Climbers, cavers, tree workers and rescuers go up a fixed rope by pushing a hand-held clamp up it and then hanging from it or standing in a foot loop. They need a handled rope ascender for the right hand. It must slide up freely, lock as soon as it is pulled down, and go on or off the rope at any point, one-handed and in gloves. It also serves for hauling, with a connector at the top that keeps the rope in. It is not meant to arrest a fall. It lives in rain, mud and sun, and hangs on a harness between uses.

It is to be sold under EN 567, at 30,000 a year.

| Need | Target or limit |
|---|---|
| Ropes, EN 1891 and EN 892 | 8 to 13 mm |
| Working load at the lanyard point, wet rope | 4 kN, no lasting deformation |
| Breaking load | 8 kN or more |
| Connectors, EN 362 and EN 12275 | bars up to 12 mm, at bottom and top |
| Foot loop fitting | up to 8 mm thick |
| Taking the rope out | two separate movements of one hand; stays open unaided |
| Thumb force to open | 2 to 20 N |
| Drag when pushed up an unloaded rope | 10 N at most |
| Room for the gloved hand | 90 mm across the fingers, 30 mm deep |
| Mass | 270 g at most |
| Size | 220 x 110 x 35 mm at most |
| Service temperature | -20 to 50 °C |
| Factory cost | 15 dollars at most |

---

**What a wet rope does to the clamp**

1. *A toothed cam squeezes the rope against a channel.* The steeper the line from rope to pivot, the lower the squeeze, but the more grip the cam face needs. At 27° from square to the rope, the face needs friction of tan 27° = 0.51. A wet sheath on smooth metal gives about 0.12, so the face needs teeth. A smooth cam would have to stand at 6.8° and would push with 4000 / (sin 6.8° + 0.12 cos 6.8°) = 16.8 kN.

2. *The design load is 7.1 kN, not 4.* With teeth, and a wet channel that takes little of the load, the thrust on the cam is 4000 / (sin 27° + 0.12 cos 27°) = 7.1 kN. Its sideways part, 7.13 × cos 27° = 6.35 kN, tries to spread the head.

**One sheet from rope to lanyard**

3. *The frame is a single folded sheet, 4.7 mm thick.* The left edge rolls forward into the rope channel, the upper right edge folds forward into a flap over the cam, and the handle and the bottom connector holes lie in the flat below. Milling the same envelope from a 200 x 95 x 23.4 mm bar would start with 1.2 kg of aluminium to leave about 0.16 kg. The cost aim and 30,000 a year favour a die.

4. *The flap gives the pivot a second wall.* A pin held only in the back wall would see 7.1 kN at a 9.4 mm lever, or 67 Nm, and need about 11 mm diameter at 500 MPa. With two walls, 6.9 mm is enough. The flap's fold leans 28.5°, so it lies nearly square to the thrust.

5. *The frame is aluminium.* It holds about 56 cm³ of metal, or 156 g. Steel at half the thickness would weigh 218 g and take the product from 264 to about 326 g, over the limit.

6. *The grade is 7075, folded soft and then hardened to T6.* 6061, aged after folding, is cheaper, but at 4 mm thick the thrust would put 480 MPa into the flap's fold against a yield of about 275, and break it at about 3.9 kN. 7075-T6 yields at about 470, and 4.7 mm is nearly as thick as the mass limit allows. Handbooks advise an inside radius of about 7 mm for a cold bend in soft 7075 this thick, so the 5 mm folds need trials; if they crack, 7 mm still fits the 14 mm channel, with the cam and the catch redrawn to suit. Solution treating, quenching and ageing cost more and can move the width inside both folds, and under the flap the cam has only 0.3 mm on each side, so each frame is gauged in both after them.

**Gripping 8 and 13 mm with one cam**

7. *The rope face is a 50 mm arc whose centre lies 25 mm from the pivot.* Opening the cam by an angle θ widens the gap by 25 sin θ. Shut, the nearest tooth tips stand 1 to 1.6 mm from the channel floor. An 8 mm rope holds the cam about 13° open and a 13 mm rope about 28°, and the cam angle stays between 27° and 30°.

8. *The cam is cast stainless 420, hardened.* It is 12 mm thick in a 14 mm channel, and its bosses leave 0.3 mm on each side. Twenty blunt teeth all lean the same way, down the rope, so one slide in the wax die can form them. Milling them singly would work against the cost aim. A slot in the face and a window behind it let mud out.

9. *The hub is forked round its spring.* The thrust enters the rivet through two 2.2 mm ears close to the walls. Bending is 3565 N × 3.75 mm / 32.3 mm³ = 414 MPa, and about 433 with the cam against one wall. The wire must therefore be bought at 500 MPa proof stress or more.

10. *The rivet seats by a shoulder on the back wall.* Its head stands 0.4 mm clear of the flap. A head pulled down on the flap could close the fold on the cam when the tail is set.

**Letting the rope out only on purpose**

11. *A catch on the cam blocks it.* If the cam swings open by accident, the catch's nose strikes the lower end of the flap's fold at about 32°. The cam face then still stands some 6 mm behind the channel's lip. A latch on the frame would need a second reach of the thumb.

12. *One thumb makes both movements.* It pulls the tab down to clear the fold, then swings the cam to its stop at 75°. Released there, the catch's straight edge springs against the outside of the fold and parks the cam. The way in is then 17 mm.

13. *Two springs share the work.* The torsion spring gives about 61 N·mm per radian and is wound 55° with the cam shut. It presses an 8 mm rope with 73 N·mm / 24 mm = 3 N and a 13 mm rope with 89 / 22 = 4 N, less what the cam's own weight takes off. The catch's compression spring has a rate of 72,000 × 0.9⁴ / (8 × 4.7³ × 10) = 5.7 N/mm and works from about 20 to 44 N.

**Holes for connectors, room for a hand**

14. *The bottom holes are 15.5 mm for the lanyard and 10.5 mm for the foot loop.* The lanyard hole lies 8.7 mm from the frame's outer edge at the nearest, and 3.3 mm from the foot loop hole: 4000 / ((8.7 + 3.3) × 4.7) = 71 MPa in shear. The straight left strap is 9.1 mm at its narrowest, 94 MPa in plain tension if it carried everything. Bending comes on top: the rope runs 9.35 mm in front of the sheet's middle, and each millimetre that the pull passes in front of the strap adds up to 4000 / (9.1 × 4.7² / 6) = 119 MPa. The two straps' shares must be worked out, and the left one widened if it would yield.

15. *A 14.5 x 19.5 mm slot goes through both channel walls.* A connector through it closes the channel beside the rope. A 15.5 mm hole stands next to it in the back wall. The round connector holes have 1 mm edge radii and other edges mostly 0.4 mm.

16. *The grip is EPDM rubber, 13 mm thick.* EPDM stands sun and water and stays flexible at -20 °C. It keys through three holes in the handle strap, so no screws are needed.

**Making 30,000 a year**

- Frame: pierced, trimmed and folded soft in a progressive die; solution treated, quenched and aged to T6; checked for cracks and for the width inside both folds; the pivot is then bored through both walls in one line; anodised. Inside radii exceed the sheet thickness.
- Grip: injected round the finished frame, parted in the middle of the sheet. The folded head stays outside the mould. The cure is kept to a few minutes: 7075 is aged at about 120 °C, and the hotter mould would in time soften it.
- Cam: investment cast with slides for slot, fork and teeth; bored, hardened, passivated.
- Catch: 5052-H32 sheet, 2.5 mm, from a progressive die with one bend.
- Rivets: cold headed from stainless 304 wire.
- Springs: coiled from stainless 301 wire and stress relieved.
- Bought in: only sheet, wire, rubber and casting steel, no finished parts.

**Order of assembly**

1. Mould the grip on the frame.
2. Put the catch spring into the cam, then the catch, and set its rivet.
3. Lay the torsion spring in the forked hub on a slave pin.
4. Slide the cam group under the flap. The fold's lower end sweeps the spring's long leg back and winds it.
5. Push the cam rivet in from the front, driving out the slave pin, and spin its tail over behind the frame.
6. Check return, blocking and parking on 8 and 13 mm ropes.

**Check against the brief**

| Target | Verdict |
|---|---|
| Ropes 8 to 13 mm | Met for the fit: cam at about 13° and 28°, blocked only at 32°; grip on wet and muddy sheaths to be tested |
| 4 kN, no lasting deformation | To be tested, with nothing in hand. The thrust acts 9.35 mm in front of the back wall's middle and nearly square to the flap's fold: 7.13 × 9.35 = 67 Nm on a net 50 x 4.7 mm section (184 mm³) is about 360 MPa, against about 470 for 7075-T6. The bend's tight curve raises this about 1.3 times at its inner skin, to the yield itself: before release the fold must be made longer, or the sheet thicker with mass saved elsewhere. The left strap's bending is not yet worked out |
| Breaking load 8 kN | To be tested: at 7075-T6's breaking stress of about 540 MPa, the same section, yielded right through, carries 149 Nm, or 4 × 149 / 67 = 8.9 kN |
| Connectors, foot loop | Met for the holes: 14.5 mm or more for 12 mm bars; 10.5 mm for 8 mm. In the top slot a 12 mm bar has only about 1 mm to spare beside a 13 mm rope; to be tested |
| Two movements, stays open | Met by geometry; parking hold to be tested |
| Thumb force | About 8 to 18 N at the middle of the tab; to be tested |
| Drag | The spring presses the rope with 4 N at most; drag to be tested |
| Hand room | To be tested in gloves: about 95 mm from the grip's toe to the catch's tab, and over 30 mm deep except in the lowest few millimetres |
| Mass | Met as drawn: 264 g, but sheet 0.18 mm over size would use up the last 6 g; its tolerance must be set, and the mass checked on the scales |
| Size | Met: 200 x 96 x 30 mm; about 103 mm wide while the catch is held fully open |
| -20 to 50 °C, rain and mud | To be tested, with corrosion of the 7075 round the stainless rivets |
| EN 567 | To be tested |
| Cost | Not costed, which must be done before tooling; the stamped frame, cast teeth and moulded grip serve it, while 7075 and its hardening work against it |

No frame may carry a person until the folds have come through their trials without cracks, and hardened frames with the grip moulded on have been pulled to the standard and on to 8 kN.

Still open: the parked cam's heel stands over the grip's finger step, so the index finger must move first; the step must be moved or the buyer asked. A modest knock can also shut a parked cam; the catch's straight edge needs a notch that seats on the fold.

design.py (build123d, millimetres) builds the pieces and their assembly, and ends with product, the parts list, where each made piece names the folder of its shop programs. Its other words: bodies: what moves as one, the first standing still; joins: how the copies of a body hold; joints: a tree, each at 0 in the pose drawn; after: joints that move first; holds_by: the pair that keeps a setting, or hand, or load; stops: copies that meet at the end of a range; springs: their two ends; order: each copy with the way it comes from, and how far; show: about six seconds of the product at work; stands: false if it is held, hung or bolted down; set: formed after fitting; in_place: wound, tied or threaded where it sits; carries: the load of its use; yearly: how many are made in a year; spec: the ratings, loads, sizes and flows of such a product.

FILE: design.py
"""Handled rope ascender, right hand, for ropes of 8 to 13 mm.

Each piece is built with X and Y in the plane of the sheet and Z toward the user; Z = 0 is the front of the frame's back wall.
"""
from itertools import accumulate, pairwise
from math import cos, dist, pi, radians, sin, sqrt

from build123d import *


def polar(length, angle, start=(0, 0)):
    return start[0] + length * cos(radians(angle)), start[1] + length * sin(radians(angle))


def k_factor(radius, thick):
    return 0.38 if radius <= thick else 0.43


def allowance(angle, radius, thick):
    return radians(angle) * (radius + k_factor(radius, thick) * thick)


# Frame
SHEET, HEIGHT = 4.7, 200
EDGE_R, EYE_R = 0.4, 1  # all edges are rounded, most where carabiners and cord bear
RATED = 4000  # newtons
THRUST_ANGLE, WET_FRICTION = 27, 0.12  # the cam angle; a wet rope on the channel
THRUST = RATED / (sin(radians(THRUST_ANGLE)) + WET_FRICTION * cos(radians(THRUST_ANGLE)))  # the rope's push on the cam, toward its pivot
CHANNEL = 14  # inside both folds; takes ropes to EN 1891 and EN 892
FOLD_R = 5  # each half-round fold is two bends with a flat between
CROWN = CHANNEL - 2 * FOLD_R
FOLD = [(90, FOLD_R, CROWN), (90, FOLD_R, 30)]  # angle, inside radius, flat that follows
GIRTH = 2 * allowance(90, FOLD_R, SHEET) + CROWN
PIVOT = (47.5, 169)
PIVOT_D, PIVOT_TAIL_D = 7, 6  # in the flap, and in the back wall
CHANNEL_START = 0.5
FLAP_ANGLE, FLAP_START = 28.5, 4.5  # the flap's fold: lean, and distance from the pivot
CHANNEL_LINE = Location((CHANNEL_START, 0), 180)  # X points across the fold, away from the back wall
FLAP_LINE = Location(polar(FLAP_START, FLAP_ANGLE, PIVOT), FLAP_ANGLE)
CHANNEL_SPAN, FLAP_SPAN = (-HEIGHT - 1, -99), (-28.2, 36)  # along each line
RUN_OUT = (1.4, -18)  # the flap's fold runs out into the neck: how far past its line the edge stays flat, and where along it the bend is full


def on_front(x, y, r=0):
    """Where a point of the channel's front wall lies in the blank."""
    return 2 * CHANNEL_START - GIRTH - x, y, r


def on_flap(across, along, r=0):
    """A point of the blank, measured from the flap's fold line."""
    spot = (FLAP_LINE * Pos(across, along)).position
    return spot.X, spot.Y, r


BLANK = [  # x, y, corner radius
    (-3.8, 16, 13), (14, 2.6, 28),
    (35, 3.2, 12), (67, 37.5, 90), (83, 88, 130),  # handle strap under the grip
    (83, 135.8, 24), on_flap(0, -28.4, 6), on_flap(5, -21.7, 7),  # shoulder and neck; the neck keeps near the fold line
    on_flap(18.5, -18.6, 15), on_flap(42.2, -1.2, 6.5), on_flap(14, 19, 25), (38, HEIGHT, 13),
    on_front(29.3, HEIGHT, 12), on_front(16.6, 156.5, 90), on_front(18.4, 135, 3), (-12.5, 124, 12),
    (1.4, 108.5, 28),  # the strap's waist reaches the fold line
]
OPENING = [
    (6.8, 45, 13), (22, 32, 20), (42, 32, 11), (56.5, 70, 150), (60.5, 92, 20), (70.8, 108, 17),  # under the grip; the last arc ends well inside the rubber
    (70.8, 139.5, 19), (38, 139.5, 30), (12.5, 113, 42),
]
EYE, EYE_D = (13.8, 23.3), 15.5  # lanyard carabiner, EN 362
FOOT_EYE, FOOT_EYE_D = (26.3, 12.8), 10.5
TOP_EYE, TOP_EYE_D = (34.5, 187.2), 15.5
SLOT, SLOT_SIZE, SLOT_ANGLE = (13.8, 184.4), (19.5, 14.5), 78  # carabiner, EN 12275
EYES = [(EYE, EYE_D), (FOOT_EYE, FOOT_EYE_D), (TOP_EYE, TOP_EYE_D)]
KEYS, KEY_D = [(72.5, 95), (65.5, 67), (54.5, 40)], 5  # the rubber keys through these

# Grip
GRIP_THICK = 13
GRIP = [  # x, y of the rim, and of the flat face
    (83.5, 120.3, 80, 114), (79.5, 118.7, 78.3, 113), (75, 116.5, 75.8, 111), (70.5, 114, 73.3, 109), (68, 111.3, 71, 107), (64, 104.5, 67.3, 102),
    (60.3, 99.3, 63.5, 96.5), (56.7, 95, 60.5, 92.5), (56, 92, 60, 90), (55.3, 86, 59.5, 85), (53.5, 76, 58, 75),
    (47.3, 53, 51.5, 51.5), (41, 39, 43.7, 36.3), (34, 34.7, 34.5, 31.7), (27.5, 34.7, 27, 32.2), (21, 37.7, 19.8, 35.8),
    (15.5, 41.5, 15.3, 39), (12.3, 40.3, 13.8, 38.6), (10.5, 36, 13, 37), (12, 33, 14, 35.5), (16, 32.2, 17.3, 34.5),
    (20.7, 29, 23, 31), (22.8, 23, 25.8, 25), (24.5, 19.7, 27, 22.5), (29, 18.7, 31, 21.3), (32.5, 14.7, 35.5, 15.5),
    (32.3, 9, 35.5, 10.5), (30.7, 3.7, 34.5, 7), (32.7, 0.5, 35.5, 5.8), (37, 1.2, 37, 6.5), (42.7, 6.5, 40.5, 10.5),
    (59.3, 24.7, 55.3, 28), (72, 46, 67.3, 48.5), (80.8, 69.5, 75.5, 71), (85.5, 92.5, 80, 92.5), (86.6, 106, 81.3, 104),
    (86.7, 114, 81.5, 110), (86, 118.7, 81.3, 113),
]

# Cam: origin on its pivot, X along its lower edge, Z = 0 in its middle
CAM_LEAN, CAM_THICK, CAM_MID = 33, 12, CHANNEL / 2
CAM_BORE, CAM_SWING = PIVOT_D + 0.1, 75
HUB_R, LOWER_EDGE, TOP_ANGLE = 6, -8, 152
BOSS_R, END_PLAY = 5, 0.3  # bosses space the cam in the fold
ECCENTRIC = 25  # gives a cam angle of 27 to 30 degrees
FACE_CENTRE = polar(ECCENTRIC, -90 - CAM_LEAN)
FACE_R = PIVOT[0] - CHANNEL_START + sqrt(FOLD_R**2 - ((CAM_THICK - CROWN) / 2) ** 2)  # shut, its rim meets the channel
ROPE_AT = 135  # where an 11 mm rope bears on the face under load
HEEL_R = 6
HOLLOW, HOLLOW_R = 1.2, 11
TOP_RIM, LOWER_RIM, WEB_SLOPE, WEB_CORNER, CAST_R = 2.3, 1.5, 20, 3, 0.5
FACE_RIM, WEB = 6, 4  # the rim bridges the window under the rope's thrust
WINDOW = [(-14.2, 7.3, 11), (-32.3, 18.4, 4), (-43.6, 11.2, 28), (-50.8, 1, 2.5), (-30.4, 1, 0.8), (-24.3, -4.2, 1.5), (-16.8, -4.2, 3)]
BLOCK, BLOCK_THICK = [(-21.5, -6.6), (-30.4, 1), (-60, 1), (-60, -6.6)], 9  # houses the catch and its spring
FORK, FORK_FLOOR, FORK_ANGLE = 9, 6.4, -19  # room for the cam spring
FORK_PLACE = Location(polar(-FORK_FLOOR, FORK_ANGLE), FORK_ANGLE)
TOOTH_ROWS, TOOTH_FIRST, TOOTH_STEP, TOOTH_SIDE = 8, 118, 5, 3.2
TOOTH_HIGH, TOOTH_TIP, TOOTH_ANGLE, TOOTH_TAPER = 1.6, 0.25, 156, 20
MUD_SLOT, MUD_FROM, MUD_TO = 2, 125, 145

# Catch: origin on its pivot, axes as the cam's
CATCH_AT, CATCH_PIVOT_D, CATCH_BOSS_R = (-38.5, -5.5), 3, 4.4
CATCH_THICK, CATCH_SLOT, CATCH_SWING = 2.5, 3, 30
BLOCKED, PARKED = 32, 15.3  # the cam's angle when the nose strikes the fold; the catch's when it holds the cam open
CATCH_EYE, CATCH_BORE = 3.8, 3.2
CORD_HOLE, CORD_HOLE_D = (32.7, -9.3), 4
TAB_ROOT, TAB_BEND = -18, (85, 2.5, 4)
TAB_END = TAB_ROOT - allowance(*TAB_BEND[:2], CATCH_THICK) - TAB_BEND[2]
TAB_LINE, TAB_SPAN = Location((0, TAB_ROOT), -90), (0, 40)
SPRING_SEAT, SPRING_ANGLE = (-3.3, -7.5), 138
SPIGOT = (2.2, 3)  # wide, long


def on_heel(out, across, r):
    """A corner of the catch, measured from the spring's seat."""
    return *polar(across, SPRING_ANGLE + 90, polar(out, SPRING_ANGLE, SPRING_SEAT)), r


CATCH = [
    (7, CATCH_EYE, 1.2), (-1.3, CATCH_EYE, CATCH_EYE), (-7.5, 0.8, 1.2),  # its two stops lie inside the cam
    on_heel(0, -3.1, 0.4), on_heel(0, -SPIGOT[0] / 2, 0.3), on_heel(SPIGOT[1], -SPIGOT[0] / 2, 1),
    on_heel(SPIGOT[1], SPIGOT[0] / 2, 1), on_heel(0, SPIGOT[0] / 2, 0.3), on_heel(0, 6, 2.8),
    (7.4, TAB_ROOT + 0.3, 1.2), (10.5, TAB_END, 2), (29, TAB_END, 2), (30, TAB_ROOT + 1.2, 1.5),
    (36.6, -15.2, 6.5), (38.2, -1.8, 5),  # the nose is short enough to pass under the fold with any rope that fits the channel
    (15, -8.6, 3), (7, -2.2, 1.5),  # the straight edge parks the cam on the outside of the fold
]
CATCH_ROOM = [(16, LOWER_EDGE - CATCH_AT[1]), (7.5, CATCH_EYE), (3, CATCH_EYE), (2, 4.3), (-13.5, 4.3)]  # the slot's floor

# Springs: a torsion coil shuts the cam, a compression coil holds the catch against it
COIL_WIRE, COIL_D, COIL_PITCH, COIL_TURNS, PRELOAD = 1.1, 11, 1.15, 6, 55
FRAME_LEG, FRAME_LEG_AT, CAM_LEG, CAM_LEG_AT = 17, 39.5, 10, 192  # length, and where it leaves the coil
COIL_WRAP = 360 * COIL_TURNS + CAM_LEG_AT - FRAME_LEG_AT
COIL_LONG = COIL_PITCH * COIL_WRAP / 360
FRAME_LEG_TIP = (*polar(FRAME_LEG, FRAME_LEG_AT - 90, polar(COIL_D / 2, FRAME_LEG_AT)), -COIL_LONG / 2)
CAM_LEG_TIP = (*polar(CAM_LEG, CAM_LEG_AT + 90, polar(COIL_D / 2, CAM_LEG_AT)), COIL_LONG / 2)
SPRING_WIRE, SPRING_D, SPRING_COILS, SPRING_FREE, SPRING_FITTED = 0.9, 5.6, 10, 20.5, 17
POCKET_D = 6.2
SPRING_PLANE = Plane((CATCH_AT[0] + SPRING_SEAT[0], CATCH_AT[1] + SPRING_SEAT[1], 0), (0, 0, 1), (*polar(1, SPRING_ANGLE), 0))

# Rivets: diameter and height of each head, and of each tail as set
PLAY = 0.1
CAM_HEAD, CATCH_HEAD = (9, 2), (4.6, 0.9)
CAM_TAIL, CATCH_TAIL = (8.6, 1.5), (4.2, 0.7)
HEAD_RELIEF = 0.4  # the cam rivet seats on the back wall by its shoulder alone, so that setting it can't close the fold on the cam
SHOULDER = CHANNEL + SHEET + HEAD_RELIEF
# Radius and depth along each shank
CAM_SHANK = [((d - PLAY) / 2, -depth - run) for d, depth, long in [(PIVOT_D, 0, SHOULDER), (PIVOT_TAIL_D, SHOULDER, SHEET)] for run in (0, long)]
CATCH_SHANK = [((CATCH_PIVOT_D - PLAY) / 2, z) for z in (0, -BLOCK_THICK)]

FROM_BASE = (Align.CENTER, Align.CENTER, Align.MIN)


def outline(corners):
    """A face from x, y and the radius of each corner."""
    with BuildSketch(mode=Mode.PRIVATE) as sketch:
        with BuildLine():
            FilletPolyline([c[:2] for c in corners], radius=[c[2] for c in corners], close=True)
        make_face()
    face = sketch.face()
    return face if face.normal_at().Z > 0 else -face


def turned(angle, radius):
    return Pos(0, 0, radius) * Rot(0, -angle, 0) * Pos(0, 0, -radius)


def bent_rim(rim, angle, radius, thick, late=0):
    """The inner and outer curve along one end of a bend. rim gives the flat's Y at each X; one that begins late eases into the bend."""
    arc, shares = allowance(angle, radius, thick), [(1 - cos(pi * i / 10)) / 2 for i in range(11)]

    def spot(share, z):
        x = late + (arc - late) * share
        ease = sin(pi / 2 * min(1, 2 * (rim(x) - rim(late)) / thick)) ** 2 if late else 1
        return (turned(angle * x / arc, radius) * Pos(0, rim(x), z)).position * ease + Vector(x, rim(x), z) * (1 - ease)

    heading = lambda x: Vector(1, (rim(x + 1e-4) - rim(x - 1e-4)) / 2e-4)  # both curves run smoothly into the flats
    ways = lambda z: [way * radians(angle) * (radius - z) * (1 - late / arc) for way in (heading(late), heading(arc).rotate(Axis.Y, -angle))]
    return [Edge.make_spline([spot(share, z) for share in shares], ways(z), parameters=shares, scale=False) for z in (0, -thick)]


def formed(blank, thick, folds):
    """Sheet below Z = 0, with the flange beyond each (line, span, bends) folded up; a run-out may follow the bends."""
    solids, base = [], blank
    for line, (y0, y1), bends, *run_out in folds:
        late, full = run_out or (0, 0)
        flat, place, u = line.inverse() * blank, line, 0
        cut = lambda x: (flat & Edge.make_line((u + x, y0), (u + x, y1))).vertices().sort_by(Axis.Y)
        lower, upper = (lambda x: cut(x)[0].Y), (lambda x: cut(x)[-1].Y)
        root = [(late, lower(late)), (0, full)] if late else [(0, lower(0))]
        base -= line * Face(Wire.make_polygon([*root, (0, upper(0)), (100, y1), (100, y0)]))
        for angle, radius, run in bends:
            rims = [(lower, late), (lambda x: full, 0), (upper, 0)] if late else [(lower, 0), (upper, 0)]
            for a, b in pairwise(bent_rim(rim, angle, radius, thick, start) for rim, start in rims):
                rails = [a[0], b[0], b[1], a[1]]
                sides = [Face.make_surface_from_curves(rails[i - 1], rails[i]) for i in range(4)]
                solids.append(place * Solid(Shell(sides + [Face(Wire.make_polygon([rail @ end for rail in rails])) for end in (0, 1)])).fix())
            place, u, late = place * turned(angle, radius), u + allowance(angle, radius, thick), 0
            strip = Pos(u + run / 2, (y0 + y1) / 2) * Face.make_rect(run, y1 - y0)
            solids.append(place * Pos(-u, 0) * Solid.extrude((flat & strip).face(), (0, 0, -thick)))
            place, u = place * Pos(run, 0), u + run
    return Solid.extrude(base.face(), (0, 0, -thick)).fuse(*solids, tol=1e-4)


def square_edges(part):
    normals = {}
    for face in part.faces():
        for edge in face.edges():
            normals.setdefault(edge, []).append(face.normal_at(edge @ 0.5))
    return [edge for edge, pair in normals.items() if pair[0].get_angle(pair[-1]) > 45]


def make_frame():
    with BuildPart() as frame:
        add(formed(outline(BLANK), SHEET, [(CHANNEL_LINE, CHANNEL_SPAN, FOLD), (FLAP_LINE, FLAP_SPAN, FOLD, *RUN_OUT)]))
        with BuildSketch(Plane.XY.offset(-SHEET)):
            add(outline(OPENING))
            with Locations(SLOT):
                SlotOverall(*SLOT_SIZE, rotation=SLOT_ANGLE)
        extrude(amount=CHANNEL + 2 * SHEET, mode=Mode.SUBTRACT)
        fillet(square_edges(frame.part), EDGE_R)
        for spot, d in EYES:
            with Locations(spot):
                Hole(d / 2, SHEET + 1)
        fillet(square_edges(frame.part), EYE_R)
        with Locations(*KEYS):
            Hole(KEY_D / 2)
        with Locations((*PIVOT, CHANNEL + SHEET)):
            CounterBoreHole(PIVOT_TAIL_D / 2, PIVOT_D / 2, SHEET + CHANNEL / 2)
    return frame.part


def grip_half(side):
    """The grip's outer body on one side of the sheet's middle: it rounds over from the rim to the face."""
    run = [0, *accumulate(dist(a[:2], b[:2]) for a, b in zip(GRIP, GRIP[1:] + GRIP[:1]))]
    sections = []
    for angle in range(0, 91, 15):
        inward, z = 1 - cos(radians(angle)), side * GRIP_THICK / 2 * sin(radians(angle)) - SHEET / 2
        points = [Vector(x + (fx - x) * inward, y + (fy - y) * inward, z) for x, y, fx, fy in GRIP]
        sections.append(Wire(Edge.make_spline(points, periodic=True, parameters=run)))
    return Solid.make_loft(sections)


def make_grip():
    with BuildPart() as grip:
        add([grip_half(1), grip_half(-1)])
        with BuildSketch():  # the flat strap, drawn without its small edge radii so that the cut is sure
            add(outline(BLANK))
            add(outline(OPENING), mode=Mode.SUBTRACT)
            with Locations(*KEYS):
                Circle(KEY_D / 2, mode=Mode.SUBTRACT)
        extrude(amount=-SHEET, mode=Mode.SUBTRACT)
    return grip.part


def on_face(angle, depth=0):
    return polar(FACE_R - depth, angle, FACE_CENTRE)


def cam_sector(top, lower, face):
    """The cam's triangle, drawn in from its top edge, lower edge and rope face."""
    with BuildSketch(mode=Mode.PRIVATE) as sketch:
        with Locations(FACE_CENTRE):
            Circle(FACE_R - face)
        with Locations((0, LOWER_EDGE + lower)):
            Rectangle(200, 100, align=(Align.CENTER, Align.MIN), mode=Mode.INTERSECT)
        with Locations(Location(polar(HUB_R - top, TOP_ANGLE - 90), TOP_ANGLE)):
            Rectangle(200, 100, align=(Align.CENTER, Align.MIN), mode=Mode.INTERSECT)
    return sketch.sketch


def fork_room(reach):
    """The gap between the hub's two ears."""
    with BuildPart(mode=Mode.PRIVATE) as room:
        with BuildSketch():
            ends = [tuple((FORK_PLACE * Pos(0, y)).position)[:2] for y in (12, -12)]
            Polygon(*ends, *[polar(-reach, SPRING_ANGLE, end) for end in ends[::-1]], align=None)
        extrude(amount=FORK / 2, both=True)
        fillet(room.edges(), CAST_R)
    return room.part


def catch_room(reach):
    """The catch's slot and the spring's pocket, open along the spring's axis."""
    floor = [(CATCH_AT[0] + x, CATCH_AT[1] + y) for x, y in CATCH_ROOM]
    with BuildPart(mode=Mode.PRIVATE) as room:
        with BuildSketch():
            Polygon(*floor, polar(-reach, SPRING_ANGLE, floor[-1]), polar(-reach, SPRING_ANGLE, floor[0]), align=None)
        extrude(amount=CATCH_SLOT / 2, both=True)
        with Locations(SPRING_PLANE.offset(SPRING_FITTED - reach)):
            Cylinder(POCKET_D / 2, reach, align=FROM_BASE)
    return room.part


def mud_room():
    """The slot from the rope face into the window."""
    with BuildPart(mode=Mode.PRIVATE) as room:
        with BuildSketch():
            ends = [on_face(angle, 2 * FACE_RIM) for angle in (MUD_FROM, MUD_TO)]
            Polygon(*[polar(16, SPRING_ANGLE, end) for end in ends], *ends[::-1], align=None)
        extrude(amount=MUD_SLOT / 2, both=True)
    return room.part


def make_cam(drilled=True):
    with BuildPart() as cam:
        with BuildSketch() as body:
            add(cam_sector(0, 0, 0))
            with Locations(Location(polar(HUB_R, 90 - TOP_ANGLE), 180 - TOP_ANGLE)):  # its shoulder is the open stop
                Rectangle(200, 100, align=(Align.CENTER, Align.MAX), mode=Mode.SUBTRACT)
            fillet(body.vertices().sort_by(Axis.X)[-1], HUB_R)
            fillet(body.vertices().sort_by(Axis.X)[0], HEEL_R)
            with Locations(CATCH_AT):
                Circle(CATCH_BOSS_R)
        extrude(amount=CAM_THICK / 2, both=True)
        with Locations((0, 0, END_PLAY - CAM_MID)):
            Cylinder(BOSS_R, CHANNEL - 2 * END_PLAY, align=FROM_BASE)
        # Sunken web on both sides, and the window
        with BuildSketch(mode=Mode.PRIVATE) as recess:
            add(cam_sector(TOP_RIM, LOWER_RIM, FACE_RIM))
            with Locations(FORK_PLACE * Pos(-LOWER_RIM, 0)):
                Rectangle(100, 100, align=(Align.MIN, Align.CENTER), mode=Mode.SUBTRACT)
            fillet(recess.vertices(), WEB_CORNER)
        sunk = extrude(Pos(0, 0, CAM_THICK / 2) * recess.sketch, amount=(WEB - CAM_THICK) / 2, taper=WEB_SLOPE, mode=Mode.PRIVATE)
        sunk = sunk.fillet(CAST_R, sunk.edges().group_by(Axis.Z)[0])
        add([sunk, sunk.mirror(Plane.XY)], mode=Mode.SUBTRACT)
        with BuildSketch():
            Polygon(*BLOCK, align=None)
            add(recess.sketch, mode=Mode.INTERSECT)
        extrude(amount=BLOCK_THICK / 2, both=True)
        with BuildSketch():
            add(outline(WINDOW))
        extrude(amount=CAM_THICK, both=True, mode=Mode.SUBTRACT)
        for side in (1, -1):
            with BuildSketch(Plane.XY.offset(side * BLOCK_THICK / 2)):
                with Locations(CATCH_AT):
                    Circle(CATCH_BOSS_R - LOWER_RIM)
            extrude(amount=side * CAM_THICK, mode=Mode.SUBTRACT)
        # Rope face: hollow, mud slot, and teeth that point downward
        with Locations(FACE_CENTRE):
            Torus(FACE_R - HOLLOW + HOLLOW_R, HOLLOW_R, mode=Mode.SUBTRACT)
        add([mud_room(), fork_room(20), catch_room(30)], mode=Mode.SUBTRACT)
        long = 2 * TOOTH_HIGH + 0.5
        for angle in range(TOOTH_FIRST, TOOTH_FIRST + TOOTH_ROWS * TOOTH_STEP, TOOTH_STEP):
            for z in (-TOOTH_SIDE, TOOTH_SIDE, 0)[: 2 if MUD_FROM < angle < MUD_TO else 3]:
                tip = on_face(angle, HOLLOW - TOOTH_HIGH - z * z / 2 / HOLLOW_R)
                with Locations(Plane((*tip, z), z_dir=(*polar(-1, TOOTH_ANGLE), 0))):
                    Cone(TOOTH_TIP, TOOTH_TIP + long * sin(radians(TOOTH_TAPER)), long, align=FROM_BASE)
        if drilled:
            Hole(CAM_BORE / 2)
            with Locations(CATCH_AT):
                Hole(CATCH_PIVOT_D / 2)
    return cam.part


def make_catch():
    with BuildPart() as catch:
        add(Pos(0, 0, CATCH_THICK / 2) * formed(outline(CATCH), CATCH_THICK, [(TAB_LINE, TAB_SPAN, [TAB_BEND])]))
        Hole(CATCH_BORE / 2)
        with Locations(CORD_HOLE):
            Hole(CORD_HOLE_D / 2)
    return catch.part


def make_cam_spring():
    with BuildPart() as spring:
        with BuildLine() as wire:
            coil = Helix(COIL_PITCH, COIL_LONG, COIL_D / 2, (0, 0, -COIL_LONG / 2), mode=Mode.PRIVATE).rotate(Axis.Z, FRAME_LEG_AT)
            add(coil)
            leg = Line(FRAME_LEG_TIP, coil @ 0)
            Line(coil @ 1, CAM_LEG_TIP)
        with BuildSketch(Plane(FRAME_LEG_TIP, z_dir=leg % 0)):
            Circle(COIL_WIRE / 2)
        sweep(path=wire.wire())
    return spring.part

def make_catch_spring():
    with BuildPart() as spring:
        Cylinder(SPRING_D / 2, SPRING_FITTED, align=FROM_BASE)
        Hole(SPRING_D / 2 - SPRING_WIRE)
    return spring.part


def rivet(head, shank, tail):
    """Domed head above Z = 0; the solid tail is spun over below the shank."""
    (head_d, high), (tail_d, low), end = head, tail, shank[-1][1]
    with BuildPart() as part:
        with BuildSketch(Plane.XZ):
            with BuildLine():
                rim = (head_d / 2, high / 4)
                TangentArc((0, high), rim, tangent=(1, 0))
                Polyline(rim, (head_d / 2, 0), *shank, (tail_d / 2, end), (tail_d / 2, end - low), (0, end - low), (0, high))
            make_face()
        revolve(axis=Axis.Z)
        fillet(part.edges().sort_by(Axis.Z)[0], 0.7 * low)
    return part.part

def make_cam_rivet():
    return rivet(CAM_HEAD, CAM_SHANK, CAM_TAIL)


def make_catch_rivet():
    return rivet(CATCH_HEAD, CATCH_SHANK, CATCH_TAIL)


UPRIGHT = Rot(90, 0, 0)
AT_PIVOT = UPRIGHT * Pos(*PIVOT, CAM_MID)
AT_CAM = AT_PIVOT * Rot(0, 0, CAM_LEAN)
AT_CATCH = AT_CAM * Pos(*CATCH_AT)
ROPE_SPOT = (AT_CAM * Pos(*on_face(ROPE_AT, HOLLOW))).position

if __name__ == "__main__":
    assembly = Compound(children=[
        UPRIGHT * make_frame(),  # Frame-1
        UPRIGHT * make_grip(),  # Grip-1
        AT_CAM * make_cam(),  # Cam-1
        AT_PIVOT * make_cam_spring(),  # Cam spring-1
        UPRIGHT * Pos(*PIVOT, SHOULDER) * make_cam_rivet(),  # Cam rivet-1
        AT_CATCH * make_catch(),  # Catch-1
        AT_CAM * SPRING_PLANE.location * make_catch_spring(),  # Catch spring-1
        AT_CATCH * Pos(0, 0, BLOCK_THICK / 2) * make_catch_rivet(),  # Catch rivet-1
    ])


def point(place, spot=(0, 0, 0)):
    return list((place * Pos(*spot)).position)


def way(angle):
    x, z = polar(1, angle)
    return [x, 0, z]


product = {
    "name": "Handled rope ascender",
    "yearly": 30000,
    "pieces": {
        "Frame": {"folder": "frame", "material": "aluminium 7075-O", "finish": "#4a4c4c anodised aluminium"},  # folded soft, then hardened to T6
        "Grip": {"folder": "grip", "material": "rubber EPDM", "finish": "black rubber"},
        "Cam": {"folder": "cam", "material": "stainless steel 420", "finish": "stainless steel"},
        "Cam spring": {"folder": "cam_spring", "material": "stainless spring steel 301", "finish": "stainless steel"},
        "Cam rivet": {"folder": "cam_rivet", "material": "stainless steel 304", "finish": "stainless steel", "set": True},
        "Catch": {"folder": "catch", "material": "aluminium 5052-H32", "finish": "aluminium"},
        "Catch spring": {"folder": "catch_spring", "material": "stainless spring steel 301", "finish": "stainless steel"},
        "Catch rivet": {"folder": "catch_rivet", "material": "stainless steel 304", "finish": "stainless steel", "set": True},
    },
    "bodies": {"frame": ["Frame-1", "Grip-1", "Cam rivet-1", "Cam spring-1"], "cam": ["Cam-1", "Catch rivet-1", "Catch spring-1"], "catch": ["Catch-1"]},
    "joins": [["Grip-1", "Frame-1", "overmould"], ["Cam rivet-1", "Frame-1", "stake"], ["Catch rivet-1", "Cam-1", "stake"]],
    "joints": [
        {"name": "cam", "type": "hinge", "on": "frame", "moves": "cam", "at": point(AT_CAM), "axis": [0, -1, 0], "range": [0, CAM_SWING],
         "after": {"catch": CATCH_SWING},  # only to pass BLOCKED: below it the cam swings with the catch shut
         "holds_by": ["Catch-1", "Frame-1"]},  # only when it is parked open: elsewhere its spring shuts it
        {"name": "catch", "type": "hinge", "on": "cam", "moves": "catch", "at": point(AT_CATCH), "axis": [0, 1, 0], "range": [0, CATCH_SWING]},
    ],
    "stops": [
        {"joint": "cam", "at": 0, "between": ["Cam-1", "Frame-1"]},
        {"joint": "cam", "at": CAM_SWING, "between": ["Cam-1", "Frame-1"]},
        {"joint": "catch", "at": 0, "between": ["Catch-1", "Cam-1"]},
        {"joint": "catch", "at": CATCH_SWING, "between": ["Catch-1", "Cam-1"]},
    ],
    "springs": [
        {"copy": "Cam spring-1", "from": ["frame", point(AT_PIVOT, FRAME_LEG_TIP)], "to": ["cam", point(AT_PIVOT, CAM_LEG_TIP)]},
        {"copy": "Catch spring-1", "from": ["catch", point(AT_CATCH, SPRING_SEAT)], "to": ["cam", point(AT_CATCH, polar(SPRING_FITTED, SPRING_ANGLE, SPRING_SEAT))]},
    ],
    "order": [
        {"put": ["Frame-1"]},
        {"put": ["Grip-1"], "in_place": "poured"},  # injected round the frame and cured in the mould
        {"group": "cam", "steps": [
            {"put": ["Cam-1"]},
            {"put": ["Catch spring-1"], "from": way(CAM_LEAN + SPRING_ANGLE + 180), "travel": 25},
            {"put": ["Catch-1"], "from": way(CAM_LEAN + SPRING_ANGLE + 180), "travel": 25},
            {"put": ["Catch rivet-1"], "from": [0, -1, 0], "travel": 20},
            {"put": ["Cam spring-1"], "from": way(CAM_LEAN + FORK_ANGLE), "travel": 20},  # a slave pin keeps it there until the rivet pushes that out
        ]},
        {"put": ["@cam"], "from": way(-70), "travel": 60},  # the spring's long leg stands out past the fold, whose lower end sweeps it back by the preload
        {"put": ["Cam rivet-1"], "from": [0, -1, 0], "travel": 30},
    ],
    "show": [
        {"move": {"cam": BLOCKED}, "seconds": 0.7},  # the cam swings as far as the catch lets it
        {"move": {"cam": 0}, "seconds": 0.4},
        {"move": {"catch": CATCH_SWING}, "seconds": 0.7},
        {"move": {"cam": CAM_SWING}, "seconds": 1.2},
        {"move": {"catch": PARKED}, "seconds": 1},  # the catch bears on the outside of the fold, and presses the cam against its open stop
        {"move": {"catch": CATCH_SWING}, "seconds": 0.7},
        {"move": {"cam": 0}, "seconds": 0.8},
        {"move": {"catch": 0}, "seconds": 0.5},
    ],
    "carries": [{"on": ["Frame-1"], "newtons": RATED}],  # at the lanyard eye; the rope, which is not drawn, holds it between cam and channel
    "stands": False,
    "spec": {
        "size": [96, None, HEIGHT],
        "grams": 264,
        "loads": [
            {"on": "Frame-1", "newtons": RATED, "way": [0, 0, -1], "at": point(UPRIGHT, (EYE[0], EYE[1] - EYE_D / 2, -SHEET / 2))},
            # The squeezed rope thrusts the cam toward its pivot, and the channel the other way
            {"on": "Cam-1", "newtons": THRUST, "way": list((AT_CAM.position - ROPE_SPOT).normalized()), "at": list(ROPE_SPOT)},
            {"on": "Frame-1", "newtons": THRUST * cos(radians(THRUST_ANGLE)), "way": [-1, 0, 0],
             "at": point(UPRIGHT, (CHANNEL_START - FOLD_R, PIVOT[1] - ECCENTRIC, CAM_MID))},
        ],
    },
}
